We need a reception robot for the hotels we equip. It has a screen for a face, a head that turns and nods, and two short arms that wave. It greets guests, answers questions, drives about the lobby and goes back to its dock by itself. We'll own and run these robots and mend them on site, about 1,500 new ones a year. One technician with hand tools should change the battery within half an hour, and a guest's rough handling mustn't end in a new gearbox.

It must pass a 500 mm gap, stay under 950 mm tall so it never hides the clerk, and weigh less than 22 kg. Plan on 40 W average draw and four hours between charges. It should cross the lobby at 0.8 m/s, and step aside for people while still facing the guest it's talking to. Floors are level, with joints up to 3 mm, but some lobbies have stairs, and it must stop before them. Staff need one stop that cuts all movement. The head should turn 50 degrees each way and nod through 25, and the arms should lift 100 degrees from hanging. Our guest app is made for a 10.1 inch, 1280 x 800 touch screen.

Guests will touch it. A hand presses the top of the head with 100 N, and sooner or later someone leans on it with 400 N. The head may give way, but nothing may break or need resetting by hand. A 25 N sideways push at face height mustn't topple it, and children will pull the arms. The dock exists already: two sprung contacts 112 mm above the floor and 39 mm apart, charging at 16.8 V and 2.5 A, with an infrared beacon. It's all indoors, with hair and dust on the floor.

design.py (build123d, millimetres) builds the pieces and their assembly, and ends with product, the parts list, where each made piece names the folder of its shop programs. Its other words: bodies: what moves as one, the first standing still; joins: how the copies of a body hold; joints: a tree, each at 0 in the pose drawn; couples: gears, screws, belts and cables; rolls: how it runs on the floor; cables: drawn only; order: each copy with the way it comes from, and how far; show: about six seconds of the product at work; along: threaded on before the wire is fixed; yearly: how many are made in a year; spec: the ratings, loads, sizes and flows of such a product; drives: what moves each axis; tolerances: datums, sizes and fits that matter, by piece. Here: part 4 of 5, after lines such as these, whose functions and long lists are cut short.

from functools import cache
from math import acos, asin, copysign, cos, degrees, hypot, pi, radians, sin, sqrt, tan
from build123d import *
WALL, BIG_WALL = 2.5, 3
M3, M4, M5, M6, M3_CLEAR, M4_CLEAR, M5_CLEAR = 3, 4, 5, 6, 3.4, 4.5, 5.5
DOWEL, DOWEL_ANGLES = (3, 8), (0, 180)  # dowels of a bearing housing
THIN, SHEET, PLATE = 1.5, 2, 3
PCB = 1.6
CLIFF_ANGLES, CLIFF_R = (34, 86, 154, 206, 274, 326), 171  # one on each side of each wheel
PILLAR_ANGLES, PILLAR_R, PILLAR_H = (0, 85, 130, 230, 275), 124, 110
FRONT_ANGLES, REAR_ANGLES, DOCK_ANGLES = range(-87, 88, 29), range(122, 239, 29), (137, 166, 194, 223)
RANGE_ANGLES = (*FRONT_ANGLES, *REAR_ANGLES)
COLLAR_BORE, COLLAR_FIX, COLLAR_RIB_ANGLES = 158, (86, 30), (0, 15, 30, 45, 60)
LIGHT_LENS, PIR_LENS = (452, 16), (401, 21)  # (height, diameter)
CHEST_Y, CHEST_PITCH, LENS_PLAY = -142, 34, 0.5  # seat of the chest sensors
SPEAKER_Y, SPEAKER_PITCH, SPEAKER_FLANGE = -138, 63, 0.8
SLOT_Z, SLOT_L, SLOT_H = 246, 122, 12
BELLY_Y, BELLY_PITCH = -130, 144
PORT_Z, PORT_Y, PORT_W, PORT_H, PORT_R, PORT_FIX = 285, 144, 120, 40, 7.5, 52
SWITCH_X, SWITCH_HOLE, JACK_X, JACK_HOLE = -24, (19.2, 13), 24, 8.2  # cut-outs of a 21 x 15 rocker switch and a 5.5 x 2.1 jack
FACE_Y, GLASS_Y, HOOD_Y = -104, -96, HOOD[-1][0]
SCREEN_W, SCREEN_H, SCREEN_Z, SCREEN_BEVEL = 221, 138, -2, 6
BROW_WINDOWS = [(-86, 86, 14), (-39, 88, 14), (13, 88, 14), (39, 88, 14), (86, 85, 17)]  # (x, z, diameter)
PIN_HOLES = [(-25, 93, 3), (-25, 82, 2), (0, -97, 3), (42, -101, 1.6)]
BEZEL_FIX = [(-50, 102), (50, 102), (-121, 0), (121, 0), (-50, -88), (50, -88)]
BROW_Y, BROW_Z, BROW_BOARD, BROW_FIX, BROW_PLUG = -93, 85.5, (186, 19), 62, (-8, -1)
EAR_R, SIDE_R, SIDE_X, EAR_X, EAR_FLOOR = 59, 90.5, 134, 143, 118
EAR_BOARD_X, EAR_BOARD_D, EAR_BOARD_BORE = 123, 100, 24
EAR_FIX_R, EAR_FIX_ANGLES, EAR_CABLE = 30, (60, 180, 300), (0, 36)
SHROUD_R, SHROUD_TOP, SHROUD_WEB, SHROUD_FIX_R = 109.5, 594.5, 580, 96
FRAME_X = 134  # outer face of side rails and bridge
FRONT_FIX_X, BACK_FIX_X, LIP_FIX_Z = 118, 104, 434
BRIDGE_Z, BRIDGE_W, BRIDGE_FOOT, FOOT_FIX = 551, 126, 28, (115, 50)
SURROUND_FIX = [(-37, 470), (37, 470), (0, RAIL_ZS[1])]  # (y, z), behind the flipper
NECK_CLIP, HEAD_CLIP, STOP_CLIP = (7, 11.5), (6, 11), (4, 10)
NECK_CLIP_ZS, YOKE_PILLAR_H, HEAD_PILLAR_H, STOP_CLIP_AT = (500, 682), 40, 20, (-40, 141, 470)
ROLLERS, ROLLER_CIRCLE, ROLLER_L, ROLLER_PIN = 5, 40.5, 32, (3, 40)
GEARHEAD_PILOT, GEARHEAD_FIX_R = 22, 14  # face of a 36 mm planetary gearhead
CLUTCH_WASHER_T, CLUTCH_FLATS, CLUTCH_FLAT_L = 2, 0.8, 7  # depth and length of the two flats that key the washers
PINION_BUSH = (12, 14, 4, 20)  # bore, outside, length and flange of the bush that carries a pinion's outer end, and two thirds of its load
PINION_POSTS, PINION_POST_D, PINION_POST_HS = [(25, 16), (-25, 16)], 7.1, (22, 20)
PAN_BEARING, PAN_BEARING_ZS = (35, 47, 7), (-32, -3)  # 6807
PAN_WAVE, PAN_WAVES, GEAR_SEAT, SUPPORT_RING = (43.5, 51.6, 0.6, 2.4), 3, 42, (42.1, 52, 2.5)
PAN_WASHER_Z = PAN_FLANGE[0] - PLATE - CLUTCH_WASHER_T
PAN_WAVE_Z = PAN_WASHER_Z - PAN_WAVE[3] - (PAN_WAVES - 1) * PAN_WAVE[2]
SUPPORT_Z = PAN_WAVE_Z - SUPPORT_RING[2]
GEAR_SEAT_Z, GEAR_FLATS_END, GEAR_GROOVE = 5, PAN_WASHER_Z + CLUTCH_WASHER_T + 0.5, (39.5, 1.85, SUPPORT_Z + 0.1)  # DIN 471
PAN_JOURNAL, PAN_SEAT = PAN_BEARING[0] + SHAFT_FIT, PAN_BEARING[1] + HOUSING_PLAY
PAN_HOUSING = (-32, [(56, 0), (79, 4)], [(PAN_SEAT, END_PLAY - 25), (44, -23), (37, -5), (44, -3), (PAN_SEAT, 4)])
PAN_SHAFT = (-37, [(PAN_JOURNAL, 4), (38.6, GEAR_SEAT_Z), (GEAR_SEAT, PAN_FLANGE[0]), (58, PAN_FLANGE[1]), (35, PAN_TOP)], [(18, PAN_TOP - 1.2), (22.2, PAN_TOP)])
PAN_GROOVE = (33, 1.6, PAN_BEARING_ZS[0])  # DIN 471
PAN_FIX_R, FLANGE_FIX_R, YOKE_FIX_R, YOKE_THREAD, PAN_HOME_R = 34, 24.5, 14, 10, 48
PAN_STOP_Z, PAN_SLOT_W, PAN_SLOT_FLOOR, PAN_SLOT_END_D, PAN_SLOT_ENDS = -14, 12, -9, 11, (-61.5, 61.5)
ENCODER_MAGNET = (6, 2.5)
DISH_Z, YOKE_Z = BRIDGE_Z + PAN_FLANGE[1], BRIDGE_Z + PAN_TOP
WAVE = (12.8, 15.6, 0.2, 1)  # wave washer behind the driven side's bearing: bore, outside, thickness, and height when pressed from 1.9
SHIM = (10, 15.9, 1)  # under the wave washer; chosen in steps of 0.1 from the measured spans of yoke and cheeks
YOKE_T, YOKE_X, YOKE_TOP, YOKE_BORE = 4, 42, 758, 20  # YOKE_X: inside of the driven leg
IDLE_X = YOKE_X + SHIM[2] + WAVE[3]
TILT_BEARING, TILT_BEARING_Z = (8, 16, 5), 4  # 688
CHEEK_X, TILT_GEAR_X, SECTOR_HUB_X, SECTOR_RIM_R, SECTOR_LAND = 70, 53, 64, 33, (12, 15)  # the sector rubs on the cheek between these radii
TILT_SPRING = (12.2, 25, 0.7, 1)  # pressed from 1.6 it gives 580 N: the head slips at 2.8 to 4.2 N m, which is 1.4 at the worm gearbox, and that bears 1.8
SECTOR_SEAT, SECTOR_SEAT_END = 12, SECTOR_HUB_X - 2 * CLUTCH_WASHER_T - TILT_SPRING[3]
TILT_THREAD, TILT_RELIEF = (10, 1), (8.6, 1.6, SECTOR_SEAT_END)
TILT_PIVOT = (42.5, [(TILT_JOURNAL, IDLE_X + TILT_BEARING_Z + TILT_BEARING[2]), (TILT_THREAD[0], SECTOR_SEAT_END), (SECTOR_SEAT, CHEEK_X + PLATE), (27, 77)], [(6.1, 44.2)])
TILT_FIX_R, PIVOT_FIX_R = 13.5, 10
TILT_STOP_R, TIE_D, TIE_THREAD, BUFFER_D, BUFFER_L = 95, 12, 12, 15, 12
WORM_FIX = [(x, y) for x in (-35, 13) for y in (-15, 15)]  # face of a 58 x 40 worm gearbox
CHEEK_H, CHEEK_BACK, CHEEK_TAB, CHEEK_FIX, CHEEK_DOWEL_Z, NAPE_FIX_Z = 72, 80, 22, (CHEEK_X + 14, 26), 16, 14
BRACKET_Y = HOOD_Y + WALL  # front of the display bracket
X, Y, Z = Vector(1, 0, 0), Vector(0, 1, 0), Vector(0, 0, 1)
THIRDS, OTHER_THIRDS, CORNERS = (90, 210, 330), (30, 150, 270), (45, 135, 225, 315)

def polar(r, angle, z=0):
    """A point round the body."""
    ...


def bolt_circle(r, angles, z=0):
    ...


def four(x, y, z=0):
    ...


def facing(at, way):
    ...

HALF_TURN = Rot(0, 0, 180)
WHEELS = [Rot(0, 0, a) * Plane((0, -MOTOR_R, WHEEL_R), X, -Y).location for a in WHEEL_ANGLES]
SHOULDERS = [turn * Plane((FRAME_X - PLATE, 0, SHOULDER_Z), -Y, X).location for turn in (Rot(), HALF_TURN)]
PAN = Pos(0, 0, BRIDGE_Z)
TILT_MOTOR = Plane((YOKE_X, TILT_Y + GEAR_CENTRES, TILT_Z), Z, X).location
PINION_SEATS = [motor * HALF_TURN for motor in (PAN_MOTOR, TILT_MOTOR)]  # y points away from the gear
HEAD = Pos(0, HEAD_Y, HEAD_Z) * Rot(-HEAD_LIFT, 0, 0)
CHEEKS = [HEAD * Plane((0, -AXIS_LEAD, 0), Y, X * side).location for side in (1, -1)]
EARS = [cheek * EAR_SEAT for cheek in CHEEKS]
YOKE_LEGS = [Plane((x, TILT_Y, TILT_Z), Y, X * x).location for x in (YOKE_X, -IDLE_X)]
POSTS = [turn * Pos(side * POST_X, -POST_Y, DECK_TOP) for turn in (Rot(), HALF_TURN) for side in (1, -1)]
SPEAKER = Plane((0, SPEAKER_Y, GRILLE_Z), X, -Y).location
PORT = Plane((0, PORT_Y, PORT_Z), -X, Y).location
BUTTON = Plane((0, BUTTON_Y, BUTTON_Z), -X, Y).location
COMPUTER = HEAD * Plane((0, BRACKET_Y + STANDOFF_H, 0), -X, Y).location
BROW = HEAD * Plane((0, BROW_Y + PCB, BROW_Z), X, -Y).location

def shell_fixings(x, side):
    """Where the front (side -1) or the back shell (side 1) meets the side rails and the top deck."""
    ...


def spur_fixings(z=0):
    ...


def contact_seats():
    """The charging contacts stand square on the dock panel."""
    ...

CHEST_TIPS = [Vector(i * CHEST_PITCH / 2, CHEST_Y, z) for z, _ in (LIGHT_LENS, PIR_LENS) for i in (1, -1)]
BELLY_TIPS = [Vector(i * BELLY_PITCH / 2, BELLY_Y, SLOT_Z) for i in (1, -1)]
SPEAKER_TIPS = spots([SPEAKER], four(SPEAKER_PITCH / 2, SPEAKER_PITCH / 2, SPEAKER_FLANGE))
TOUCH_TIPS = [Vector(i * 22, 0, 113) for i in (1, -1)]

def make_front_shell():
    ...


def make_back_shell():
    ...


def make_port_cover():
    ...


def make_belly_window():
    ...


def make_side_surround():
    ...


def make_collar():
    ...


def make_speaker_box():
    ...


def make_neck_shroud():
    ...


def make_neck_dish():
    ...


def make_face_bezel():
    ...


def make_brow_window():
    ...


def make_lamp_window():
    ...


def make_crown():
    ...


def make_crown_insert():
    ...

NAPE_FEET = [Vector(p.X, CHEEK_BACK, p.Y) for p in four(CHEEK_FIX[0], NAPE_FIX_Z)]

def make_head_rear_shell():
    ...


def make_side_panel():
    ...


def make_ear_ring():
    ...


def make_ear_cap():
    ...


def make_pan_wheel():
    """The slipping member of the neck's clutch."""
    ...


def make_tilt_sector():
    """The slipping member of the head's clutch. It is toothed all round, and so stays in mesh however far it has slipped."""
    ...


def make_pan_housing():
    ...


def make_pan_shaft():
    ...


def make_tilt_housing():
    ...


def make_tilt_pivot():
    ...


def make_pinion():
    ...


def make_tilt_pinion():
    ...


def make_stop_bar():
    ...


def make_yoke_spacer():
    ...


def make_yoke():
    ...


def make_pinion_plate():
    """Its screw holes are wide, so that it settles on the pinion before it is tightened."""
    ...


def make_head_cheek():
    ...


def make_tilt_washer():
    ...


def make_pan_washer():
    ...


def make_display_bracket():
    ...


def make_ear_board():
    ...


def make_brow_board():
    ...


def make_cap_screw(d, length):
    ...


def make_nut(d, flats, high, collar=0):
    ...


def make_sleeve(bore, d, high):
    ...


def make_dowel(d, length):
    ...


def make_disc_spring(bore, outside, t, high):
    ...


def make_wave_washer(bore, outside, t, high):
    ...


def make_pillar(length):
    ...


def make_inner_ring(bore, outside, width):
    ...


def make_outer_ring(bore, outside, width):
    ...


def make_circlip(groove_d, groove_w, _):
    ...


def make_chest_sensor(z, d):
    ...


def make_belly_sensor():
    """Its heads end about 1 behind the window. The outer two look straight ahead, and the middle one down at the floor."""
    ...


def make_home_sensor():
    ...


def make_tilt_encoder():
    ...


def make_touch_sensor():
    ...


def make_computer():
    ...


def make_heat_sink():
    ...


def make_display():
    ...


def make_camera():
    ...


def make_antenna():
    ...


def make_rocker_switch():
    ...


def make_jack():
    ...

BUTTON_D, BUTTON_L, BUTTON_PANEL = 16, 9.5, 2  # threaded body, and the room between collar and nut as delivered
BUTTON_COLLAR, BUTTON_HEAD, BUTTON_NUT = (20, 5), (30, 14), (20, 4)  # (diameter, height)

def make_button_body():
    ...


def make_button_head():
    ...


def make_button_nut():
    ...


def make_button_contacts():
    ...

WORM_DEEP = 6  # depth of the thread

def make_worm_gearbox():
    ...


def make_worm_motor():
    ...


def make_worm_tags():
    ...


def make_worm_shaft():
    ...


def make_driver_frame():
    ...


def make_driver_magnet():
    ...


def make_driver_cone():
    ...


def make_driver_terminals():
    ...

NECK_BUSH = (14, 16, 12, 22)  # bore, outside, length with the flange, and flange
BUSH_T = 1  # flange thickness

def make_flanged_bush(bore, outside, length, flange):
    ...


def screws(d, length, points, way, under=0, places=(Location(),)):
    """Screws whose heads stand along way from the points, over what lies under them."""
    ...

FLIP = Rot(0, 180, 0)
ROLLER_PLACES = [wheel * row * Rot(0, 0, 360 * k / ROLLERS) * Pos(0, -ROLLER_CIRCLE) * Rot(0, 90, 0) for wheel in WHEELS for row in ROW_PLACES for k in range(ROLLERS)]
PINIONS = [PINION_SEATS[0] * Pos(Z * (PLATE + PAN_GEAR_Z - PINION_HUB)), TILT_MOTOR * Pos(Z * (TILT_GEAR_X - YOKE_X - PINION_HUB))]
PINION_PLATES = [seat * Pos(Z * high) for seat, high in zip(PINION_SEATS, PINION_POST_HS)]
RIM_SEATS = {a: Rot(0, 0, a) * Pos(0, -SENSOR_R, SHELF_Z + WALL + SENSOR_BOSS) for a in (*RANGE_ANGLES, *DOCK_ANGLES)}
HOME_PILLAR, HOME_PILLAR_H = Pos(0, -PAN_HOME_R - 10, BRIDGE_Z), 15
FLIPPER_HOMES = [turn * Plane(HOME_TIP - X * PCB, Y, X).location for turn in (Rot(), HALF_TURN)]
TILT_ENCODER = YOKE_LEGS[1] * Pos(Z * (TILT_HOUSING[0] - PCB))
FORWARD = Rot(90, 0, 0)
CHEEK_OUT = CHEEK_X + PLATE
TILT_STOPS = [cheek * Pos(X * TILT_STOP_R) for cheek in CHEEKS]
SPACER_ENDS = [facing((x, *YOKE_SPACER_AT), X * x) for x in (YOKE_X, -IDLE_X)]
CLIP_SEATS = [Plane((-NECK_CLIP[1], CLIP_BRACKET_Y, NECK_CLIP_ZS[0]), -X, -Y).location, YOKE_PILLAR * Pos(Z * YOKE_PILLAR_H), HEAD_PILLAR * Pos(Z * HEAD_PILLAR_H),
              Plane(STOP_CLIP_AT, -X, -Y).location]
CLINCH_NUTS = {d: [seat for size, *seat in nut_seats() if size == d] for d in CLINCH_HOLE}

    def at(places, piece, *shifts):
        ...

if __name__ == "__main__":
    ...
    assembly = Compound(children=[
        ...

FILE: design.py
        CHEEKS[1] * Pos(Z * (TILT_PIVOT[2][0][1] - ENCODER_MAGNET[1])) * make_sleeve(0, *ENCODER_MAGNET),  # Encoder magnet-1
        *at([*FLIPPER_HOMES, HOME_PILLAR * Pos(Z * HOME_PILLAR_H)], make_home_sensor()),  # Home sensor
        *screws(2.9, 9.5, [(0, 0, 0)], -Z, 0, FLIPPER_HOMES),  # Home sensor screw
        HOME_PILLAR * make_pillar(HOME_PILLAR_H),  # Home standoff-1
        *screws(M3, 6, [Z * HOME_PILLAR_H], Z, PCB, [HOME_PILLAR]),  # Home standoff screw
        make_collar(),  # Collar-1
        *screws(M3, 8, four(*COLLAR_FIX, BRIDGE_Z), Z, WALL),  # Collar screw
        make_front_shell(),  # Front shell-1
        *screws(2.9, 9.5, shell_fixings(FRONT_FIX_X, -1)[:-2], Y, SHEET),  # Front shell screw
        *screws(2.9, 9.5, shell_fixings(FRONT_FIX_X, -1)[-2:], Y, PLATE),  # Front shell screw
        Pos(0, CHEST_Y + PCB, LIGHT_LENS[0]) * FORWARD * make_chest_sensor(*LIGHT_LENS),  # Light sensor-1
        Pos(0, CHEST_Y + PCB, PIR_LENS[0]) * FORWARD * make_chest_sensor(*PIR_LENS),  # Presence sensor-1
        make_belly_window(),  # Belly window-1
        Pos(0, BELLY_Y + PCB, SLOT_Z) * FORWARD * make_belly_sensor(),  # Belly sensor-1
        *screws(2.9, 9.5, CHEST_TIPS + BELLY_TIPS, Y, PCB),  # Chest sensor screw
        SPEAKER * make_driver_frame(),  # Loudspeaker frame-1
        SPEAKER * make_driver_magnet(),  # Loudspeaker magnet-1
        SPEAKER * make_driver_terminals(),  # Loudspeaker terminals-1
        SPEAKER * make_driver_cone(),  # Loudspeaker cone-1
        SPEAKER * make_speaker_box(),  # Speaker box-1
        *screws(2.9, 9.5, SPEAKER_TIPS, Y, SPEAKER_FLANGE + WALL),  # Speaker screw
        make_back_shell(),  # Back shell-1
        *screws(M3, 8, shell_fixings(BACK_FIX_X, 1), Y, WALL),  # Back shell screw
        PORT * make_port_cover(),  # Port cover-1
        *screws(2.9, 9.5, [X * PORT_FIX, X * -PORT_FIX], Z, SHEET, [PORT]),  # Port cover screw
        PORT * Pos(SWITCH_X, 0, SHEET) * make_rocker_switch(),  # Main switch-1
        BUTTON * make_button_body(),  # Motor stop switch-1
        BUTTON * make_button_head(),  # Motor stop head-1
        BUTTON * Pos(Z * (BUTTON_PANEL - BIG_WALL)) * make_button_nut(),  # Motor stop nut-1
        BUTTON * make_button_contacts(),  # Motor stop contacts-1
        PORT * Pos(JACK_X, 0, SHEET) * make_jack(),  # Charging jack-1
        PORT * Pos(JACK_X, 0, -4) * make_nut(8, 13, 4),  # Jack nut-1
        *at([Rot(), HALF_TURN], make_side_surround()),  # Side surround
        *screws(M3, 8, [(FRAME_X, y, z) for y, z in SURROUND_FIX], X, WALL, [Rot(), HALF_TURN]),  # Surround screw
        PAN * make_pan_housing(),  # Pan bearing housing-1
        *screws(M3, 10, bolt_circle(PAN_FIX_R, THIRDS), Z, PAN_HOUSING[1][-1][1], [PAN]),  # Pan housing screw
        *at([PAN], make_outer_ring(*PAN_BEARING), *(Z * z for z in PAN_BEARING_ZS)),  # Pan bearing outer ring
        *at([PAN], make_inner_ring(*PAN_BEARING), *(Z * z for z in PAN_BEARING_ZS)),  # Pan bearing inner ring
        PAN * make_pan_shaft(),  # Pan shaft-1
        PAN * Pos(Z * PAN_GROOVE[2]) * make_circlip(*PAN_GROOVE),  # Pan circlip-1
        PAN * make_pan_wheel(),  # Pan gear-1
        PAN * Pos(Z * PAN_WASHER_Z) * make_pan_washer(),  # Pan clutch washer-1
        *at([PAN], make_wave_washer(*PAN_WAVE), *(Z * (PAN_WAVE_Z + k * PAN_WAVE[2]) for k in range(PAN_WAVES))),  # Pan wave washer
        PAN * Pos(Z * SUPPORT_Z) * make_sleeve(*SUPPORT_RING),  # Pan support ring-1
        PAN * Pos(Z * SUPPORT_Z) * make_circlip(*GEAR_GROOVE),  # Pan clutch circlip-1
        PAN * facing((0, -PAN_JOURNAL / 2, PAN_STOP_Z), -Y) * make_cap_screw(M6, 8),  # Pan stop screw-1
        PINIONS[0] * make_pinion(),  # Pinion-1
        PINIONS[1] * make_tilt_pinion(),  # Tilt pinion-1
        *at(PINION_SEATS[:1], make_sleeve(M4, PINION_POST_D, PINION_POST_HS[0]), *PINION_POSTS),  # Pan plate standoff
        *at(PINION_SEATS[1:], make_sleeve(M4, PINION_POST_D, PINION_POST_HS[1]), *PINION_POSTS),  # Tilt plate standoff
        *at(PINION_PLATES, make_pinion_plate()),  # Pinion plate
        *at(PINION_PLATES, make_flanged_bush(*PINION_BUSH), Z * PLATE),  # Pinion bush
        *screws(M4, 8, PINION_POSTS, Z, PLATE, PINION_PLATES),  # Pinion plate screw
        make_neck_dish(),  # Neck dish-1
        *screws(M3, 6, bolt_circle(FLANGE_FIX_R, THIRDS, DISH_Z), Z, WALL),  # Dish screw
        make_neck_shroud(),  # Neck shroud-1
        *screws(2.9, 9.5, bolt_circle(SHROUD_FIX_R, CORNERS, SHROUD_WEB), -Z),  # Shroud screw
        make_yoke(),  # Yoke-1
        *at([Pos(Z * YOKE_T)], make_cap_screw(M4, 12), *bolt_circle(YOKE_FIX_R, CORNERS, YOKE_Z)),  # Yoke screw
        SPACER_ENDS[0] * FLIP * make_yoke_spacer(),  # Yoke spacer-1
        *at(SPACER_ENDS, make_cap_screw(M5, 12), Z * YOKE_T),  # Yoke spacer screw
        PAN * Pos(Z * (PAN_SHAFT[2][0][1] + BUSH_T)) * FLIP * make_flanged_bush(*NECK_BUSH),  # Neck cable bush-1
        TILT_MOTOR * make_worm_gearbox(),  # Tilt motor-1
        TILT_MOTOR * make_worm_motor(),  # Tilt motor can-1
        TILT_MOTOR * make_worm_tags(),  # Tilt motor tags-1
        TILT_MOTOR * Rot(0, 0, 90) * make_worm_shaft(),  # Tilt motor shaft-1
        *screws(M4, 8, WORM_FIX, Z, YOKE_T, [TILT_MOTOR]),  # Tilt motor screw
        *at(YOKE_LEGS, make_tilt_housing()),  # Tilt bearing housing
        *screws(M3, 8, bolt_circle(TILT_FIX_R, THIRDS), Z, YOKE_T, YOKE_LEGS),  # Tilt housing screw
        YOKE_LEGS[0] * Pos(Z * TILT_BEARING_Z) * make_sleeve(*SHIM),  # Tilt shim-1
        YOKE_LEGS[0] * Pos(Z * (TILT_BEARING_Z + SHIM[2])) * make_wave_washer(*WAVE),  # Tilt wave washer-1
        *at(CHEEKS, make_outer_ring(*TILT_BEARING), Z * (IDLE_X + TILT_BEARING_Z)),  # Tilt bearing outer ring
        *at(CHEEKS, make_inner_ring(*TILT_BEARING), Z * (IDLE_X + TILT_BEARING_Z)),  # Tilt bearing inner ring
        TILT_ENCODER * make_tilt_encoder(),  # Tilt encoder-1
        *screws(M3, 5, bolt_circle(TILT_FIX_R, OTHER_THIRDS), -Z, 0, [TILT_ENCODER]),  # Encoder screw
        *at(CHEEKS, make_tilt_pivot()),  # Tilt pivot
        *screws(M3, 8, bolt_circle(PIVOT_FIX_R, EAR_FIX_ANGLES), Z, TILT_PIVOT[1][-1][1], CHEEKS),  # Pivot screw
        *at(CHEEKS, make_head_cheek()),  # Head cheek
        *screws(M3, 6, [(p.X, BRACKET_Y, p.Y) for p in four(*CHEEK_FIX)], Y, 2 * PLATE, [HEAD]),  # Cheek screw
        *at([HEAD * facing((p.X, BRACKET_Y, p.Y), Y) for p in four(CHEEK_FIX[0], CHEEK_DOWEL_Z)], make_dowel(*DOWEL)),  # Cheek dowel
        CHEEKS[0] * make_tilt_sector(),  # Tilt sector-1
        *at(CHEEKS[:1], make_tilt_washer(), Z * (SECTOR_HUB_X - CLUTCH_WASHER_T), Z * SECTOR_SEAT_END),  # Tilt clutch washer
        CHEEKS[0] * Pos(Z * (SECTOR_HUB_X - CLUTCH_WASHER_T)) * FLIP * make_disc_spring(*TILT_SPRING),  # Tilt disc spring-1
        CHEEKS[0] * Pos(Z * SECTOR_SEAT_END) * FLIP * make_nut(TILT_THREAD[0], 16, 5),  # Tilt clutch nut-1
        TILT_STOPS[0] * Pos(Z * -CHEEK_X) * make_stop_bar(),  # Tilt stop bar-1
        *at([stop * Pos(Z * (x + (YOKE_T - BUFFER_L) / 2)) for stop, x in zip(TILT_STOPS, (YOKE_X, IDLE_X))], make_sleeve(TIE_D - 0.5, BUFFER_D, BUFFER_L)),  # Tilt buffer
        *at(TILT_STOPS, make_cap_screw(M5, 12), Z * CHEEK_OUT),  # Tilt stop screw
        HEAD * make_display_bracket(),  # Display bracket-1
        COMPUTER * make_computer(),  # Computer-1
        COMPUTER * Pos(Z * PCB) * make_heat_sink(),  # Computer heat sink-1
        HEAD * Pos(0, GLASS_Y, SCREEN_Z) * FORWARD * make_display(),  # Display-1
        HEAD * make_face_bezel(),  # Face bezel-1
        *screws(2.9, 13, [(x, BRACKET_Y, z) for x, z in BEZEL_FIX], Y, PLATE, [HEAD]),  # Bezel screw
        *at([HEAD * facing((x, FACE_Y, z), Y) for x, z, _ in BROW_WINDOWS[:-1]], make_brow_window()),  # Brow window
        *at([HEAD * facing((x, FACE_Y, z), Y) for x, z, _ in BROW_WINDOWS[-1:]], make_lamp_window()),  # Lamp window
        BROW * make_brow_board(),  # Brow board-1
        *screws(2.9, 9.5, [X * BROW_FIX, X * -BROW_FIX], -Z, 0, [BROW]),  # Brow board screw
        *at([HEAD * Pos(x, BROW_Y, z) * FORWARD for x, z, _ in BROW_WINDOWS[2:4]], make_camera()),  # Camera
        HEAD * facing((PIN_HOLES[2][0], FACE_Y + WALL, PIN_HOLES[2][1]), Y) * make_sleeve(0, 6, 2.7),  # Microphone-1
        HEAD * Pos(-80, BRACKET_Y + 0.5, -85) * FORWARD * make_antenna(),  # Antenna-1
        HEAD * make_crown(),  # Crown-1
        HEAD * make_crown_insert(),  # Crown insert-1
        HEAD * Pos(Z * (TOUCH_TIPS[0].Z - PCB)) * make_touch_sensor(),  # Touch sensor-1
        *screws(2.9, 9.5, TOUCH_TIPS, -Z, PCB, [HEAD]),  # Touch sensor screw
        HEAD * make_head_rear_shell(),  # Head rear shell-1
        *screws(M3, 6, NAPE_FEET, Y, WALL, [HEAD]),  # Rear shell screw
        *at(EARS, make_pillar(EAR_FLOOR - CHEEK_OUT), *bolt_circle(EAR_FIX_R, EAR_FIX_ANGLES, CHEEK_OUT)),  # Ear standoff
        *at(EARS, make_side_panel()),  # Side panel
        *at(EARS, make_ear_board(), Z * EAR_BOARD_X),  # Ear board
        *screws(M3, 12, bolt_circle(EAR_FIX_R, EAR_FIX_ANGLES, EAR_BOARD_X), Z, PCB, EARS),  # Ear screw
        *at(EARS, make_ear_ring()),  # Ear light ring
        *at(EARS, make_ear_cap()),  # Ear cap
    ])


# ======== The product
def some(name, count=1, batch=0):
    """The names of one batch of copies."""
    return [f"{name}-{batch * count + k + 1}" for k in range(count)]


def made(folder, material, finish, **more):
    return {"folder": folder, "material": material, "finish": finish, **more}


def unit(name, material, finish, grams, **more):
    return {"bought": name, "material": material, "finish": finish, "grams": grams, **more}


def threaded(points, depth, d=M3, pitch=0.5):
    return [{"male": False, "d": d, "pitch": pitch, "from": Vector(p), "to": Vector(p) - Z * depth} for p in points]


def hex_standoff(length):
    stud = {"male": True, "d": M3, "pitch": 0.5, "from": [0, 0, 0], "to": [0, 0, -6]}
    return unit(f"nickel-plated hexagon pillar M3 x {length:g}, with a stud of 6", "brass", "nickel", round(0.22 * length, 1), threads=[stud, *threaded([Z * length], 7)])


def axis_of(place, way=Z):
    return (place * Pos(way)).position - place.position


def hinge(name, on, place, **more):
    return {"name": name, "type": "hinge", "on": on, "moves": name, "at": place.position, "axis": axis_of(place), **more}


def put(copies, way=None, travel=40):
    return {"put": [copies] if isinstance(copies, str) else copies, **({"from": way, "travel": travel} if way else {})}


def group(name, *steps):
    return {"group": name, "steps": list(steps)}


def clinched(sheet):
    """The steps that put a sheet, and press its nuts in."""
    batches = {}
    for d, seats in CLINCH_NUTS.items():
        for n, (name, _, way, out) in enumerate(seats, 1):
            if name == sheet:
                batches.setdefault((tuple(way * 8), tuple(out)), []).append(f"Clinch nut M{d}-{n}")
    return [put(sheet), *(put(copies) | {"path": list(path)} for path, copies in batches.items())]


def clipped(clip, n, screw):
    """The steps that screw a P-clip down on its seat."""
    return [put(copy, axis_of(CLIP_SEATS[n - 1]), 15) for copy in (clip, f"Clip washer-{n}", screw)]


def bearing(joint, n):
    return [f"{joint} bearing outer ring-{n}", f"{joint} bearing inner ring-{n}"]


def spindle(joint, shaft, clip, k, out, dowels):
    """Only inner rings are pressed, so no force passes through the balls."""
    n = k + 1
    return [group(f"{joint} housing {n}", put(f"{joint} bearing housing-{n}"), put(some("Housing dowel", 2, dowels), -out)),
            put(f"{shaft}-{n}"), *(put(copies, -out) for copies in (bearing(joint, 2 * n), f"@{joint} housing {n}", bearing(joint, 2 * n - 1), f"{clip}-{n}"))]


def wheel_module(k):
    n, out = k + 1, axis_of(WHEELS[k])
    plates = some("Star plate", 4, k)
    rows = [step for row, way, near, far in ((0, -out, plates[1], plates[0]), (1, out, plates[2], plates[3]))
            for step in (put(near, way), *(put(roller, way) for roller in some("@roller", ROLLERS, 2 * k + row)),
                         put(far, way), put(some("Star plate screw", ROLLERS, 2 * k + row), way))]
    return [group(f"omni wheel {n}", put(f"Omni wheel hub-{n}"), *rows),
            group(f"axle {n}", *spindle("Wheel", "Wheel axle", "Axle circlip", k, out, k)),
            group(f"wheel module {n}", *clinched(f"Wheel bracket-{n}"), put([f"Wheel motor-{n}", f"Wheel motor shaft-{n}"], -out, 60), put(some("Wheel motor screw", 4, k), out),
                  put(f"@axle {n}", out), put(some("Wheel housing screw", 4, k), out), put(f"Axle set screw-{n}", Z),
                  put(f"@omni wheel {n}", out), put(some("Hub screw", 3, k), out)),
            put(f"@wheel module {n}", Z, 120)]


def shoulder_drive(k):
    n, out = k + 1, axis_of(SHOULDERS[k])
    return [put([f"Gear motor-{n}", f"Gear motor shaft-{n}"]) | {"path": [out * -30, Y * -120]}, put(some("Gear motor washer", 4, k), out), put(some("Gear motor screw", 4, k), out),
            put(f"@shoulder {n}", out), put(some("Shoulder housing screw", 3, k), out, 60), put(f"Set screw-{n}", -Z, 60)]


def shoulder_unit(k):
    n, out = k + 1, axis_of(SHOULDERS[k])
    return group(f"shoulder {n}", *spindle("Shoulder", "Shoulder shaft", "Shoulder circlip", k, out, len(WHEELS) + k),
                 *(put(copy, out) for copy in (f"Flipper hub-{n}", f"Clutch washer-{2 * n - 1}", *some("Clutch disc spring", 2, k), f"Clutch washer-{2 * n}", f"Clutch nut-{n}")))


def surround(k):
    n, out = k + 1, axis_of(SHOULDERS[k])
    return [group(f"surround {n}", put(f"Side surround-{n}"), put(f"Home sensor-{n}", -out), put(f"Home sensor screw-{n}", -out)),
            put(f"@surround {n}", out, 90), put(some("Surround screw", 3, k), out, 70)]


def flipper(k):
    n, out = k + 1, axis_of(SHOULDERS[k])
    return [put(copies, out) for copies in (f"Flipper inner shell-{n}", some("Flipper screw", 3, k), f"Sensor magnet-{n}", f"Flipper outer shell-{n}")]


def ear(k):
    n, out = k + 1, axis_of(EARS[k])
    return [put(copies, out, 100) for copies in (f"Side panel-{n}", f"Ear board-{n}", some("Ear screw", 3, k), f"Ear light ring-{n}", f"Ear cap-{n}")]


WHITE, SILVER, GREY, DARK, SMOKE = "#ecebee plastic", "#c3c4c8 paint", "#77787c paint", "#2a2a30 plastic", "#121216 plastic"
STEEL, ALLOY, BAR, FREE_CUTTING = "galvanised steel DX51D", "aluminium 5052-H32", "aluminium 6061-T6", "free-cutting steel 11SMnPb30"
PLANETARY = "planetary gear motor 36 mm, 12 V, 200 rpm, 0.9 N m, encoder, side socket"
SPUR = "gear motor 37 mm, 12 V, 35 rpm, 0.7 N m, encoder"
WORM = "worm gear motor 12 V 30 rpm, 1.8 N m, 58 x 40, shaft 8 mm"
LOUDSPEAKER = "full-range loudspeaker 78 x 78 x 34, 4 ohm, 10 W"
STOP_BUTTON = "emergency stop button 16 mm, 30 mm head, twist release, 2 NC"
STOP_LEAD = "in-line plug and socket, 4-way, 3 mm pitch, 5 A, latching, in a self-adhesive holder"
ANDROID = "Android computer module 100 x 72 with heat sink, radio, CAN and inertial sensor, 5 V 6 W"
WHEEL_NAMES = ("left wheel", "rear wheel", "right wheel")
FLIPPER_NAMES = ("left flipper", "right flipper")
HEAD_BACK, HEAD_UP = axis_of(HEAD, Y), axis_of(HEAD, Z)
COMPUTER_SCREWS = some("Board screw", 4, 4)[:3]

SCREW_USES = {  # machine and set screws are ordered with a locking patch, which the catalogue's names leave out
    "ISO4762 M6x8": ["Pan stop screw"], "ISO4762 M5x12": ["Tilt stop screw", "Yoke spacer screw"], "ISO4762 M4x12": ["Yoke screw"],
    "ISO7045 M4x6": ["Brace screw"], "ISO7045 M4x8": ["Deck screw", "Post screw", "Bridge screw", "Tilt motor screw", "Pinion plate screw"], "ISO7045 M4x12": ["Chassis screw", "Skid screw"],
    "ISO7045 M3x5": ["Encoder screw", "Clamp screw"],
    "ISO7045 M3x6": ["Hub screw", "Board screw", "Ring screw", "Rim screw", "Undertray screw", "Rail screw", "Home standoff screw", "Gear motor screw",
                     "Dish screw", "Cheek screw", "Rear shell screw"],
    "ISO7045 M3x8": ["Wheel motor screw", "Cliff sensor screw", "Skirt screw", "Pivot screw", "Collar screw", "Back shell screw", "Surround screw",
                     "Tilt housing screw", "Clip bracket screw", "Clip screw"],
    "ISO7045 M3x10": ["Wheel housing screw", "Pan housing screw"], "ISO7045 M3x12": ["Ear screw", "Shoulder housing screw"],
    "TAPPING 2.9x9.5": ["Rim sensor screw", "Flipper screw", "Front shell screw", "Speaker screw", "Shroud screw", "Port cover screw",
                        "Home sensor screw", "Chest sensor screw", "Brow board screw", "Touch sensor screw", "Shell clip screw"],
    "TAPPING 2.9x13": ["Bezel screw"], "TAPPING 2.9x16": ["Star plate screw"],
    "ISO4026 M4x5": ["Axle set screw"], "ISO4026 M3x4": ["Set screw"],
}

PIECES = {
    "Undertray": made("undertray", "ABS", DARK), "Lower rim": made("lower_rim", "ABS", "#dcdad6 plastic"), "Skirt": made("skirt", "ABS", WHITE),
    "Band window": made("band_window", "PC", SMOKE), "Dock window": made("dock_window", "PC", SMOKE), "Sensor ring": made("sensor_ring", "ABS", DARK),
    "Front shell": made("front_shell", "ABS", WHITE), "Back shell": made("back_shell", "ABS", WHITE), "Port cover": made("port_cover", "ABS", DARK),
    "Belly window": made("belly_window", "PC", SMOKE), "Side surround": made("side_surround", "ABS", GREY), "Collar": made("collar", "ABS", SILVER),
    "Speaker box": made("speaker_box", "ABS", DARK), "Flipper inner shell": made("flipper_inner_shell", "PC", DARK),
    "Flipper outer shell": made("flipper_outer_shell", "ABS", WHITE), "Flipper hub": made("flipper_hub", "acetal (POM)", "black plastic"),
    "Neck shroud": made("neck_shroud", "ABS", SILVER), "Neck dish": made("neck_dish", "ABS", "#55555a plastic"),
    "Face bezel": made("face_bezel", "ABS", SILVER), "Brow window": made("brow_window", "PC", "#1c222c clear plastic"), "Lamp window": made("lamp_window", "PC", "#39414f clear plastic"),
    "Crown": made("crown", "PC-ABS", DARK), "Crown insert": made("crown_insert", "ABS", WHITE), "Head rear shell": made("head_rear_shell", "ABS", WHITE),
    "Side panel": made("side_panel", "ABS", WHITE), "Ear light ring": made("ear_ring", "PC", "#1e8cff translucent plastic"), "Ear cap": made("ear_cap", "ABS", WHITE),
    "Omni roller": made("roller", "TPU", "black rubber"), "Star plate": made("star_plate", "PA6-GF30", "dark grey plastic"), "Omni wheel hub": made("wheel_hub", "PA6-GF30", "dark grey plastic"),
    "Pan gear": made("pan_wheel", "acetal (POM)", "white plastic"), "Tilt sector": made("tilt_sector", "acetal (POM)", "white plastic"),
    "Wheel bearing housing": made("wheel_housing", BAR, "aluminium"), "Wheel axle": made("wheel_axle", FREE_CUTTING, "blackened steel"),
    "Shoulder bearing housing": made("shoulder_housing", BAR, "aluminium"), "Shoulder shaft": made("shoulder_shaft", FREE_CUTTING, "blackened steel"),
    "Pan bearing housing": made("pan_housing", BAR, "aluminium"), "Pan shaft": made("pan_shaft", BAR, "aluminium"),
    "Tilt bearing housing": made("tilt_housing", BAR, "aluminium"), "Tilt pivot": made("tilt_pivot", "stainless steel 303", "stainless steel"),
    "Pinion": made("pinion", "brass C360", "brass"), "Charging contact": made("charging_contact", "brass C360", "nickel"),
    "Chassis plate": made("chassis_plate", "mild steel S235", "zinc steel"), "Base deck": made("base_deck", STEEL, "zinc steel"), "Wheel bracket": made("wheel_bracket", STEEL, "zinc steel"),
    "Frame post": made("post", STEEL, "zinc steel"), "Side rail": made("side_rail", STEEL, "zinc steel"), "Top deck": made("top_deck", ALLOY, "aluminium"),
    "Side brace": made("side_brace", ALLOY, "aluminium"), "Rear brace": made("rear_brace", ALLOY, "aluminium"),
    "Shoulder bridge": made("shoulder_bridge", ALLOY, "aluminium"), "Battery clamp": made("battery_clamp", STEEL, "zinc steel"), "Yoke": made("yoke", ALLOY, "aluminium"),
    "Head cheek": made("head_cheek", ALLOY, "aluminium"), "Display bracket": made("display_bracket", ALLOY, "aluminium"), "Foam pad": made("foam_pad", "foam", "black foam"),
    "Clutch washer": made("clutch_washer", "stainless steel 304", "stainless steel"), "Tilt clutch washer": made("tilt_washer", "stainless steel 304", "stainless steel"),
    "Pan clutch washer": made("pan_washer", "stainless steel 304", "stainless steel"), "Tilt pinion": made("tilt_pinion", "brass C360", "brass"),
    "Tilt stop bar": made("stop_bar", BAR, "aluminium"), "Yoke spacer": made("yoke_spacer", BAR, "aluminium"),
    "Pinion plate": made("pinion_plate", ALLOY, "aluminium"), "Clip bracket": made("clip_bracket", ALLOY, "aluminium"),
    "Battery tray": made("battery_tray", "PC-ABS V0", DARK), "Battery pad": made("battery_pad", "foam", "black foam"), "Sensor boot": made("sensor_boot", "TPE", "black rubber"),
    "Power board": made("power_board", "FR4", "green"), "Motor board": made("motor_board", "FR4", "green"), "Body board": made("body_board", "FR4", "green"),
    "Ear board": made("ear_board", "FR4", "white"), "Brow board": made("brow_board", "FR4", "black"),

    **{name: {"bought": size} for size, names in SCREW_USES.items() for name in names},
    **{f"{joint} bearing {race} ring": {"bought": f"BEARING {number}"} for joint, number in (("Wheel", 6802), ("Shoulder", 6801), ("Tilt", 688)) for race in ("outer", "inner")},
    "Pan bearing outer ring": unit("ball bearing 6807-2Z, 35 x 47 x 7, 4.7 kN", "bearing steel", "steel", 18),
    "Pan bearing inner ring": unit("ball bearing 6807-2Z, 35 x 47 x 7, 4.7 kN", "bearing steel", "steel", 11),
    "Roller pin": unit("hardened and ground steel pin 3 x 40, 58 HRC", "hardened steel", "steel", 2.2),
    "Roller bush": unit("sintered bronze bush 3 x 6 x 6", "sintered bronze", "bronze", 0.9), "Housing dowel": {"bought": "ISO2338 3x8"},
    "Cheek dowel": {"bought": "ISO2338 3x8"}, "Skid": unit("screw-on glide 40 x 11, for M4", "acetal (POM)", "black plastic", 18.6),
    **{f"{joint} plate standoff": {"bought": f"STANDOFF M4x{high}"} for joint, high in zip(("Pan", "Tilt"), PINION_POST_HS)},
    "Pinion bush": unit("flanged plain bush 12 x 14 x 4, flange 20, plastic", "PA6", "dark grey plastic", 0.45),
    **{f"Clinch nut M{d}": {"bought": f"CLINCH M{d}"} for d in CLINCH_NUTS},
    "Gear motor washer": {"bought": "DIN137 M3"},  # a wave washer, pressed flat
    "Board standoff": {"bought": "STANDOFF M3x8"},
    "Clutch nut": {"bought": "ISO7040 M8"}, "Tilt clutch nut": {"bought": "ISO4035 M10x1"}, "Contact nut": {"bought": "ISO4035 M4"}, "Jack nut": {"bought": "ISO4035 M8x1"},
    "Encoder magnet": unit("disc magnet 6 x 2.5, magnetised across its diameter", "neodymium", "nickel", 0.5),
    "Sensor magnet": {"bought": "MAGNET 10x3"}, "Main switch": {"bought": "SWITCH rocker"}, "Charging jack": {"bought": "JACK 5.5x2.1"},
    "Motor stop switch": unit(STOP_BUTTON, "PA6", "black plastic", 5, threads=[{"male": True, "d": BUTTON_D, "pitch": 1, "from": Z * -0.5, "to": Z * -BUTTON_L}]),
    "Motor stop nut": unit(STOP_BUTTON, "PA6", "black plastic", 1.5, threads=[{"male": False, "d": BUTTON_D, "pitch": 1, "from": Z * -BUTTON_PANEL, "to": Z * -(BUTTON_PANEL + BUTTON_NUT[1])}]),
    "Motor stop head": unit(STOP_BUTTON, "PA6", "red plastic", 6), "Motor stop contacts": unit(STOP_BUTTON, "PA6", "grey plastic", 5),
    "Clutch disc spring": unit("disc spring DIN 2093 C, 20 x 10.2 x 0.5, 254 N", "spring steel", "blackened steel", 0.9, flexible=True),
    "Tilt disc spring": unit("disc spring DIN 2093 C, 25 x 12.2 x 0.7, 600 N", "spring steel", "blackened steel", 2.05, flexible=True),
    "Tilt wave washer": unit("wave spring washer for bearing 625, 15.6 x 12.8 x 0.2, 20 N", "spring steel", "blackened steel", 0.1, flexible=True),
    "Pan wave washer": unit("wave spring washer for bearing 6205, 51.6 x 43.5 x 0.6, 100 N", "spring steel", "blackened steel", 2.85, flexible=True),
    "Tilt shim": unit("shim ring 10 x 16 x 1, steel, DIN 988", "steel", "steel", 0.95), "Pan support ring": unit("support ring 42 x 52 x 2.5, DIN 988", "spring steel", "steel", 14.4),
    "Pan clutch circlip": unit("shaft circlip DIN 471 42 x 1.75, groove 39.5 x 1.85", "spring steel", "blackened steel", 6.5, flexible=True),
    "Axle circlip": unit("shaft circlip DIN 471 15 x 1, groove 14.3 x 1.1", "spring steel", "blackened steel", 0.7, flexible=True),
    "Shoulder circlip": unit("shaft circlip DIN 471 12 x 1, groove 11.5 x 1.1", "spring steel", "blackened steel", 0.5, flexible=True),
    "Pan circlip": unit("shaft circlip DIN 471 35 x 1.5, groove 33 x 1.6", "spring steel", "blackened steel", 4, flexible=True),
    "Skirt standoff": hex_standoff(PILLAR_H), "Ear standoff": hex_standoff(EAR_FLOOR - CHEEK_OUT), "Home standoff": hex_standoff(HOME_PILLAR_H),
    "Yoke clip standoff": hex_standoff(YOKE_PILLAR_H), "Head clip standoff": hex_standoff(HEAD_PILLAR_H), "Clip washer": {"bought": "ISO7089 M3"},
    **{name: unit(f"nylon P-clip {d} mm, 10 wide, M4, black", "PA6", "black plastic", grams, flexible=True)
       for name, (d, _), grams in (("Neck cable clip", NECK_CLIP, 0.7), ("Head cable clip", HEAD_CLIP, 0.65), ("Stop lead clip", STOP_CLIP, 0.55))},
    "Stop lead socket": unit(STOP_LEAD, "PA6", "black plastic", 2), "Stop lead plug": unit(STOP_LEAD, "PA6", "black plastic", 1),
    "Base grommet": unit("rubber grommet for a 20 mm hole, 20 x 15, 3 mm panel", "rubber", "black rubber", 2.17, flexible=True),
    "Top grommet": unit("rubber grommet for a 30 mm hole, 30 x 24, 3 mm panel", "rubber", "black rubber", 4.5, flexible=True),
    "Cable clamp": unit("self-adhesive flat cable clamp, 30 wide", "PA6", "grey plastic", 2.6),
    "Neck cable bush": unit("flanged plain bush 14 x 16 x 12, flange 22, plastic", "PA6", "dark grey plastic", 1.08),
    "Tilt buffer": unit("rubber sleeve 11.5 x 15 x 12", "rubber", "black rubber", 1.1),
    "Ring terminal": unit("crimp ring terminal 1.5 mm2, M4", "copper", "tin", 0.7),
    "Wheel motor": unit(PLANETARY, "steel and zinc", "steel", 379, threads=threaded(bolt_circle(GEARHEAD_FIX_R, CORNERS), 7)), "Wheel motor shaft": unit(PLANETARY, "steel C45", "steel", 11),
    "Gear motor": unit(SPUR, "steel", "zinc steel", 175, threads=threaded(spur_fixings(), 3)), "Gear motor shaft": unit(SPUR, "steel", "steel", 7),
    "Tilt motor": unit(WORM, "zinc alloy", "zinc alloy", 230, threads=threaded(WORM_FIX, WORM_DEEP, M4, 0.7)), "Tilt motor shaft": unit(WORM, "steel", "steel", 18.7),
    "Tilt motor can": unit(WORM, "nickel steel", "nickel", 160), "Tilt motor tags": unit(WORM, "brass", "brass", 0.22),
    "Battery": unit("lithium-ion battery pack 14.4 V 15 Ah, 24 cells 18650, with protection, balancing and thermistor", "cells in shrink sleeve", "#2456a8 plastic", 1250),
    "Range sensor": unit("infrared range sensor module, I2C with three address links, 5 V 0.1 W", "ABS", "black plastic", 5),
    "Dock receiver": unit("infrared dock receiver module, 38 kHz, I2C with two address links, 5 V", "ABS", "black plastic", 4),
    "Cliff sensor": unit("infrared time-of-flight cliff sensor module, I2C with an address link, 5 V 0.1 W", "ABS", "black plastic", 8, threads=threaded([(0, 0, 0)], 6)),
    "Light sensor": unit("ambient light sensor module with lens, I2C, 5 V", "FR4 and PC", "#9a9490 plastic", 6),
    "Presence sensor": unit("passive infrared sensor module with dark lens, I2C, 5 V", "FR4 and HDPE", "black plastic", 8),
    "Belly sensor": unit("infrared range sensor bar, two level beams and one aimed 30 degrees down, I2C, 5 V 0.3 W", "FR4", "black plastic", 14),
    "Home sensor": unit("Hall switch module, either pole, 3 mT, 5 V", "FR4", "green", 1.5),
    "Tilt encoder": unit("magnetic angle encoder module AS5600, I2C, 5 V", "FR4", "green", 4),
    "Touch sensor": unit("capacitive touch sensor module with foam electrode, 5 V", "FR4", "green", 7),
    "Amplifier": unit("class D amplifier module, 14.4 V 10 W", "FR4", "green", 20),
    "Loudspeaker frame": unit(LOUDSPEAKER, "zinc steel", "zinc steel", 112), "Loudspeaker cone": unit(LOUDSPEAKER, "paper", "black paper", 3, flexible=True),
    "Loudspeaker magnet": unit(LOUDSPEAKER, "hard ferrite", "black ferrite", 62), "Loudspeaker terminals": unit(LOUDSPEAKER, "tinned brass on fibre board", "tin", 0.52),
    "Computer": unit(ANDROID, "FR4", "green", 60), "Computer heat sink": unit(ANDROID, "aluminium", "black anodised aluminium", 25),
    "Display": unit("10.1 inch touch display module 1280 x 800, 3 W", "LCD panel in a steel frame", "#c4f0ff plastic", 330),

    "Camera": unit("USB camera module 8.5 x 8.5, 5 V 0.5 W", "plastic", "black plastic", 1),
    "Microphone": unit("microphone 6 mm with lead and plug, 2 V 0.5 mA", "aluminium", "black", 0.2),
    "Antenna": unit("self-adhesive foil antenna 2.4 GHz, 36 x 9", "polyimide", "black plastic", 0.4),
}

BODIES = {
    "frame": ["Chassis plate-1"],
    **{name: [copy for piece, count in (("Wheel axle", 1), ("Wheel motor shaft", 1), ("Wheel bearing inner ring", 2), ("Axle circlip", 1), ("Axle set screw", 1), ("Omni wheel hub", 1),
                                        ("Hub screw", 3), ("Star plate", 4), ("Star plate screw", 2 * ROLLERS), ("Roller pin", 2 * ROLLERS)) for copy in some(piece, count, k)] for k, name in enumerate(WHEEL_NAMES)},
    **{f"roller {k + 1}": some("Omni roller", 1, k) + some("Roller bush", 2, k) for k in range(len(ROLLER_PLACES))},
    **{name: [copy for piece, count in (("Shoulder shaft", 1), ("Gear motor shaft", 1), ("Shoulder bearing inner ring", 2), ("Shoulder circlip", 1), ("Set screw", 1), ("Flipper hub", 1),
                                        ("Clutch washer", 2), ("Clutch disc spring", 2), ("Clutch nut", 1), ("Flipper inner shell", 1), ("Flipper outer shell", 1), ("Flipper screw", 3),
                                        ("Sensor magnet", 1)) for copy in some(piece, count, k)] for k, name in enumerate(FLIPPER_NAMES)},
    "neck": ["Pan shaft-1", "Pan circlip-1", "Pan gear-1", "Neck dish-1", "Neck shroud-1", "Sensor magnet-3", "Yoke-1", "Neck cable bush-1", "Tilt motor-1", "Tilt motor can-1", "Tilt motor tags-1",
             "Tilt encoder-1", "Tilt wave washer-1", "Tilt shim-1", "Pan clutch washer-1", "Pan support ring-1", "Pan clutch circlip-1", "Pan stop screw-1", "Yoke spacer-1",
             "Pinion plate-2", "Pinion bush-2", *some("Pinion plate screw", 2, 1), "Yoke clip standoff-1", "Neck cable clip-2", "Clip washer-2", "Clip screw-2",
             *(copy for piece, count in (("Pan bearing inner ring", 2), ("Pan wave washer", PAN_WAVES), ("Dish screw", 3), ("Shroud screw", 4), ("Yoke screw", 4), ("Tilt motor screw", 4),
                                         ("Yoke spacer screw", 2), ("Tilt plate standoff", 2),
                                         ("Tilt bearing housing", 2), ("Tilt housing screw", 6), ("Tilt bearing outer ring", 2), ("Encoder screw", 3)) for copy in some(piece, count))],
    "pan pinion": ["Pinion-1", "Gear motor shaft-3", "Set screw-3"],
    "tilt pinion": ["Tilt pinion-1", "Tilt motor shaft-1", "Set screw-4"],
    "head": ["Display bracket-1", "Tilt sector-1", "Tilt stop bar-1", "Encoder magnet-1", "Computer-1", "Computer heat sink-1", "Display-1", "Face bezel-1", "Lamp window-1",
             "Brow board-1", "Microphone-1", "Antenna-1", "Crown-1", "Crown insert-1", "Touch sensor-1", "Head rear shell-1", "Tilt disc spring-1", "Tilt clutch nut-1",
             "Head clip standoff-1", "Head cable clip-1", "Clip washer-3", "Clip screw-3", *some("Board standoff", 4, 4), *COMPUTER_SCREWS,
             *(copy for piece, count in (("Tilt bearing inner ring", 2), ("Tilt pivot", 2), ("Pivot screw", 6), ("Head cheek", 2), ("Cheek screw", 4), ("Bezel screw", 6),
                                         ("Foam pad", 2), ("Tilt buffer", 2), ("Tilt stop screw", 2), ("Tilt clutch washer", 2), ("Cheek dowel", 4),
                                         ("Brow window", 4), ("Brow board screw", 2), ("Camera", 2), ("Touch sensor screw", 2), ("Rear shell screw", 4), ("Ear standoff", 6), ("Side panel", 2),
                                         ("Ear board", 2), ("Ear screw", 6), ("Ear light ring", 2), ("Ear cap", 2)) for copy in some(piece, count))],
}

JOINS = [
    # Outer rings are bedded in retaining compound, which takes out their play; those of the tilt slide, and the wave washer loads them
    *([f"{joint} bearing {race} ring-{k + 1}", f"{seat}-{k // 2 + 1}", how]
      for joint, shaft, count in (("Wheel", "Wheel axle", 6), ("Shoulder", "Shoulder shaft", 4), ("Pan", "Pan shaft", 2))
      for race, seat, how in (("outer", f"{joint} bearing housing", "glue"), ("inner", shaft, "press")) for k in range(count)),
    *([f"Tilt bearing inner ring-{n}", f"Tilt pivot-{n}", "press"] for n in (1, 2)),
    *([copy, housing, "press"] for k, housing in enumerate(some("Wheel bearing housing", 3) + some("Shoulder bearing housing", 2)) for copy in some("Housing dowel", 2, k)),
    *([copy, f"Omni roller-{k + 1}", "press"] for k in range(len(ROLLER_PLACES)) for copy in some("Roller bush", 2, k)),
    # Nuts and standoffs are clinched: the sheet flows into their grooves
    *([f"Clinch nut M{d}-{n}", sheet, "press"] for d, seats in CLINCH_NUTS.items() for n, (sheet, *_) in enumerate(seats, 1)),
    *([copy, sheet, "press"] for k, sheet in enumerate(("Base deck-1", "Base deck-1", "Top deck-1", "Top deck-1", "Display bracket-1")) for copy in some("Board standoff", 4, k)),
    *([f"{a}-{n}", f"{b}-{n}", how] for n in (1, 2)
      for a, b, how in (("Flipper outer shell", "Flipper inner shell", "snap"), ("Sensor magnet", "Flipper inner shell", "glue"), ("Ear cap", "Side panel", "snap"))),
    *([copy, seat, "press"] for piece, count, seat in (("Pan plate standoff", 2, "Shoulder bridge-1"), ("Tilt plate standoff", 2, "Yoke-1"), ("Cheek dowel", 4, "Display bracket-1"),
                                                       ("Tilt buffer", 2, "Tilt stop bar-1")) for copy in some(piece, count)),
    *([f"{a}-{k + 1}", f"{b}-{k + 1}", "press"] for a, b, count in (("Pinion bush", "Pinion plate", 2), ("Sensor boot", "Range sensor", len(RANGE_ANGLES))) for k in range(count)),
    ["Sensor magnet-3", "Neck dish-1", "glue"], ["Encoder magnet-1", "Tilt pivot-2", "glue"],
    # Clamps, connector, antenna and pads stick by their own adhesive backs
    *([copy, "Frame post-4", "glue"] for copy in some("Cable clamp", 2)), ["Antenna-1", "Crown-1", "glue"],
    *([copy, "Display bracket-1", "glue"] for copy in some("Foam pad", 2)), ["Battery pad-1", "Battery clamp-1", "glue"], ["Stop lead socket-1", "Top deck-1", "glue"],
    *([copy, "Face bezel-1", "glue"] for copy in (*some("Brow window", 4), "Lamp window-1", "Microphone-1")),
    *([copy, "Brow board-1", "glue"] for copy in some("Camera", 2)),
    ["Band window-1", "Skirt-1", "glue"], ["Dock window-1", "Skirt-1", "glue"], ["Belly window-1", "Front shell-1", "glue"],
    ["Main switch-1", "Port cover-1", "snap"], ["Crown insert-1", "Crown-1", "glue"],
]

# For service, the back shell opens the way to fuses and boards: the loops of its three leads let it stand 250 behind the robot, where they are plugged and unplugged.
# With both shells off and its clamp unscrewed, the pack lifts out between the rear posts.
# Undertray, skids and rim open the way to the wheels; the ears and the rear shell to the computer.
ORDER = [
    *(group(f"roller-{k + 1}", put(f"Omni roller-{k + 1}"), *(put(bush, axis_of(place, way), 10) for bush, way in zip(some("Roller bush", 2, k), (-Z, Z))),
            put(f"Roller pin-{k + 1}", axis_of(place))) for k, place in enumerate(ROLLER_PLACES)),
    put("Chassis plate-1"), *(step for k in range(len(WHEELS)) for step in wheel_module(k)), put(some("Chassis screw", 6), -Z),
    *(group(f"post {n}", *clinched(f"Frame post-{n}")) for n in (1, 2, 3)), group("post 4", *clinched("Frame post-4"), put(some("Cable clamp", 2), -Y)),
    group("base deck", put("Base deck-1"), put(some("Board standoff", 8), -Z), put(some("Base grommet", 3), Z), put(["Power board-1", "Motor board-1"], Z), put(some("Board screw", 8), Z),
          put(some("Cliff sensor", len(CLIFF_ANGLES)), -Z), put(some("Cliff sensor screw", len(CLIFF_ANGLES)), Z),
          *(put(f"@post {k + 1}", Z, 400) for k in range(len(POSTS))), put(some("Post screw", 8), -Z), put("Rear brace-1", Y, 120), put(some("Brace screw", 4, 2), Y, 120)),
    put("@base deck", Z, 80), put(some("Deck screw", 6), Z, 400), *(put(copy, Z, 400) for copy in ("Battery tray-1", "Battery-1", "Battery tray-2")),
    group("battery clamp", put("Battery clamp-1"), put("Battery pad-1", -Z, 130)),
    put("@battery clamp", Z, 400), put(some("Clamp screw", 4), Z, 400), put(some("Skirt standoff", 5), Z, 400),
    group("sensor ring", put("Sensor ring-1"), put(some("Range sensor", len(RANGE_ANGLES)) + some("Dock receiver", len(DOCK_ANGLES)), Z), put(some("Rim sensor screw", len(RIM_SEATS)), Z),
          *(put(f"Sensor boot-{n}", polar(1, a), 15) for n, a in enumerate(RANGE_ANGLES, 1))),
    put("@sensor ring", Z, 400), put(some("Ring screw", 6), Z, 400),
    group("skirt", put("Skirt-1"), put(["Band window-1", "Dock window-1"], -Z),
          *(put(copy, axis_of(seat) * way) for n, seat in enumerate(contact_seats(), 1)
            for copy, way in ((f"Charging contact-{n}", 1), (f"Contact nut-{2 * n - 1}", -1), (f"Ring terminal-{n}", -1), (f"Contact nut-{2 * n}", -1)))),
    put("@skirt", Z, 400), put(some("Skirt screw", 5), Z, 300), put("Lower rim-1", -Z, 120), put(some("Rim screw", 6), -Z, 90),
    *(put(copies, out, 120) for k, out in enumerate((X, -X)) for copies in (f"Side brace-{k + 1}", some("Brace screw", 4, k))),
    *(group(f"rail-{n}", *clinched(f"Side rail-{n}")) for n in (1, 2, 3, 4)),
    put(some("@rail", 2), X, 160), put(some("@rail", 2, 1), -X, 160), put(some("Rail screw", 8), -Y, 100), put(some("Rail screw", 8, 1), Y, 100),

    shoulder_unit(0), shoulder_unit(1),
    group("pan shaft", put("Pan shaft-1"),
          *(put(copy, -Z, 70) for copy in ("Pan gear-1", "Pan clutch washer-1", *some("Pan wave washer", PAN_WAVES)[::-1], "Pan support ring-1", "Pan clutch circlip-1", bearing("Pan", 2)))),
    *(group(f"pinion plate {n}", put(f"Pinion plate-{n}"), put(f"Pinion bush-{n}", axis_of(place))) for n, place in enumerate(PINION_PLATES, 1)),
    group("bridge", *clinched("Shoulder bridge-1"), put(some("Pan plate standoff", 2), -Z, 140), *shoulder_drive(0), *shoulder_drive(1),
          put("Pan bearing housing-1", Z, 60), put(some("Pan housing screw", 3), Z),
          put(["Gear motor-3", "Gear motor shaft-3"], -Z, 140), put(some("Gear motor washer", 4, 2), Z), put(some("Gear motor screw", 4, 2), Z), put("Pinion-1", Z), put("Set screw-3", Y),
          put("@pan shaft", Z, 70), put(bearing("Pan", 1), -Z, 90), put("Pan circlip-1", -Z, 90), put("Pan stop screw-1") | {"path": [Y * -25, Z * -100]},
          put("@pinion plate 1", Z, 100), put(some("Pinion plate screw", 2), Z, 100),
          put("Home standoff-1", Z, 80), put("Home sensor-3", Z, 60), put("Home standoff screw-1", Z, 60)),
    group("top deck", *clinched("Top deck-1"), put("Top grommet-1", Z), put(some("Board standoff", 8, 1), Z), put(["Body board-1", "Amplifier-1"], Z), put(some("Board screw", 8, 1), Z),
          put("Clip bracket-1", Z), put(some("Clip bracket screw", 2), Z, 70), put(["Stop lead socket-1", "Stop lead plug-1"], Z),
          put("@bridge", Z), put(some("Bridge screw", 4), -Z)),
    put("@top deck", Z), put(some("Post screw", 8, 1), Z, 200), put("Collar-1", Z, 120), put(some("Collar screw", 4), Z, 80),
    group("neck cover", put("Neck dish-1"), put("Sensor magnet-3", -Z), put("Neck shroud-1", -Z), put(some("Shroud screw", 4), -Z)),
    put("@neck cover", Z, 60), put(some("Dish screw", 3), Z, 60),
    group("idle bearing", put("Tilt bearing housing-2"), put("Tilt encoder-1", X), put(some("Encoder screw", 3), X)),
    group("yoke", put("Yoke-1"), put(some("Tilt plate standoff", 2)) | {"path": [X * -25, Y * 60]},
          put([f"Tilt motor{part}-1" for part in ("", " can", " tags", " shaft")]) | {"path": [X * -20, Y * 90]},
          put(some("Tilt motor screw", 4), X), put("Tilt pinion-1", X), put("Set screw-4", -Y, 100), put("@pinion plate 2", X), put(some("Pinion plate screw", 2, 1), X),
          put("Tilt bearing housing-1") | {"path": [X * -15, Z * 60]}, put("@idle bearing") | {"path": [X * 15, Z * 60]},
          put(some("Tilt housing screw", 3), X), put(some("Tilt housing screw", 3, 1), -X), put("Yoke spacer-1", Z), put("Yoke spacer screw-1", X), put("Yoke spacer screw-2", -X),
          put("Tilt shim-1", X), put("Tilt wave washer-1", X)),
    put("Neck cable bush-1", Z), put("@yoke", Z), put(some("Yoke screw", 4), Z, 150), put("Yoke clip standoff-1") | {"path": [X * 10, Y * -40]},
    *clipped("Neck cable clip-1", 1, "Clip screw-1"), *clipped("Neck cable clip-2", 2, "Clip screw-2"),

    group("display bracket", put("Display bracket-1"), put(some("Board standoff", 4, 4), HEAD_BACK), put(some("Cheek dowel", 4), HEAD_BACK), put(some("Foam pad", 2), -HEAD_BACK),
          put(["Computer-1", "Computer heat sink-1"], HEAD_BACK), put([*COMPUTER_SCREWS, "Head clip standoff-1"], HEAD_BACK), *clipped("Head cable clip-1", 3, "Clip screw-3")),
    group("crown insert", put("Crown insert-1"), put("Touch sensor-1", -HEAD_UP), put(some("Touch sensor screw", 2), -HEAD_UP)),
    group("driven cheek", put("Head cheek-1"), put("Tilt pivot-1", X), put(some("Pivot screw", 3), X),
          *(put(copies, -X) for copies in ("Tilt sector-1", "Tilt clutch washer-1", "Tilt disc spring-1", "Tilt clutch washer-2", "Tilt clutch nut-1", bearing("Tilt", 1)))),
    group("stop bar", put("Tilt stop bar-1"), put("Tilt buffer-1", X), put("Tilt buffer-2", -X)),
    group("idle cheek", put("Head cheek-2"), put("Tilt pivot-2", -X), put(some("Pivot screw", 3, 1), -X), put(bearing("Tilt", 2), X), put("Encoder magnet-1", X),
          put("@stop bar", X), put("Tilt stop screw-2", -X)),
    put("@idle cheek", -X, 190), put("@driven cheek", X, 140), put("Tilt stop screw-1", X),
    group("face", put("Face bezel-1"), put([*some("Brow window", 4), "Lamp window-1"], -HEAD_BACK), put(["Microphone-1", "Display-1"], HEAD_BACK),
          group("brow", put("Brow board-1"), put(some("Camera", 2), -HEAD_BACK)), put("@brow", HEAD_BACK), put(some("Brow board screw", 2), HEAD_BACK),
          put("Crown-1", HEAD_BACK), put("Antenna-1", HEAD_BACK, 100), put("@display bracket", HEAD_BACK, 100), put(some("Bezel screw", 6), HEAD_BACK, 110),
          put("@crown insert", HEAD_UP)),
    put("@face") | {"path": [HEAD_BACK * -6, Y * -220]}, put(some("Cheek screw", 4), HEAD_BACK, 220), put(some("Ear standoff", 3), X, 140), put(some("Ear standoff", 3, 1), -X, 140),
    put("Head rear shell-1") | {"path": [HEAD_BACK * 15, Y * 200]}, put(some("Rear shell screw", 4), HEAD_BACK, 120), *ear(0), *ear(1),

    group("front shell", put("Front shell-1"), put("Belly window-1", Y, 170), put(["Light sensor-1", "Presence sensor-1", "Belly sensor-1"], Y, 170), put(some("Chest sensor screw", 6), Y, 170),
          put([f"Loudspeaker {part}-1" for part in ("frame", "magnet", "terminals", "cone")], Y, 170), put("Speaker box-1", Y, 170), put(some("Speaker screw", 4), Y, 170)),
    *surround(0), *surround(1), put("@front shell", -Y, 220), put(some("Front shell screw", 6), Y, 320),
    group("back shell", put("Back shell-1"), put(["Motor stop switch-1", "Motor stop head-1"], Y), put("Motor stop nut-1", -Y, 170), put("Motor stop contacts-1", -Y, 170),
          *clipped("Stop lead clip-1", 4, "Shell clip screw-1")),
    group("port cover", put("Port cover-1"), put(["Main switch-1", "Charging jack-1"], Y), put("Jack nut-1", -Y)),
    put("@back shell", Y, 220), put(some("Back shell screw", 6), Y, 100), put("@port cover", Y, 70), put(some("Port cover screw", 2), Y, 70),
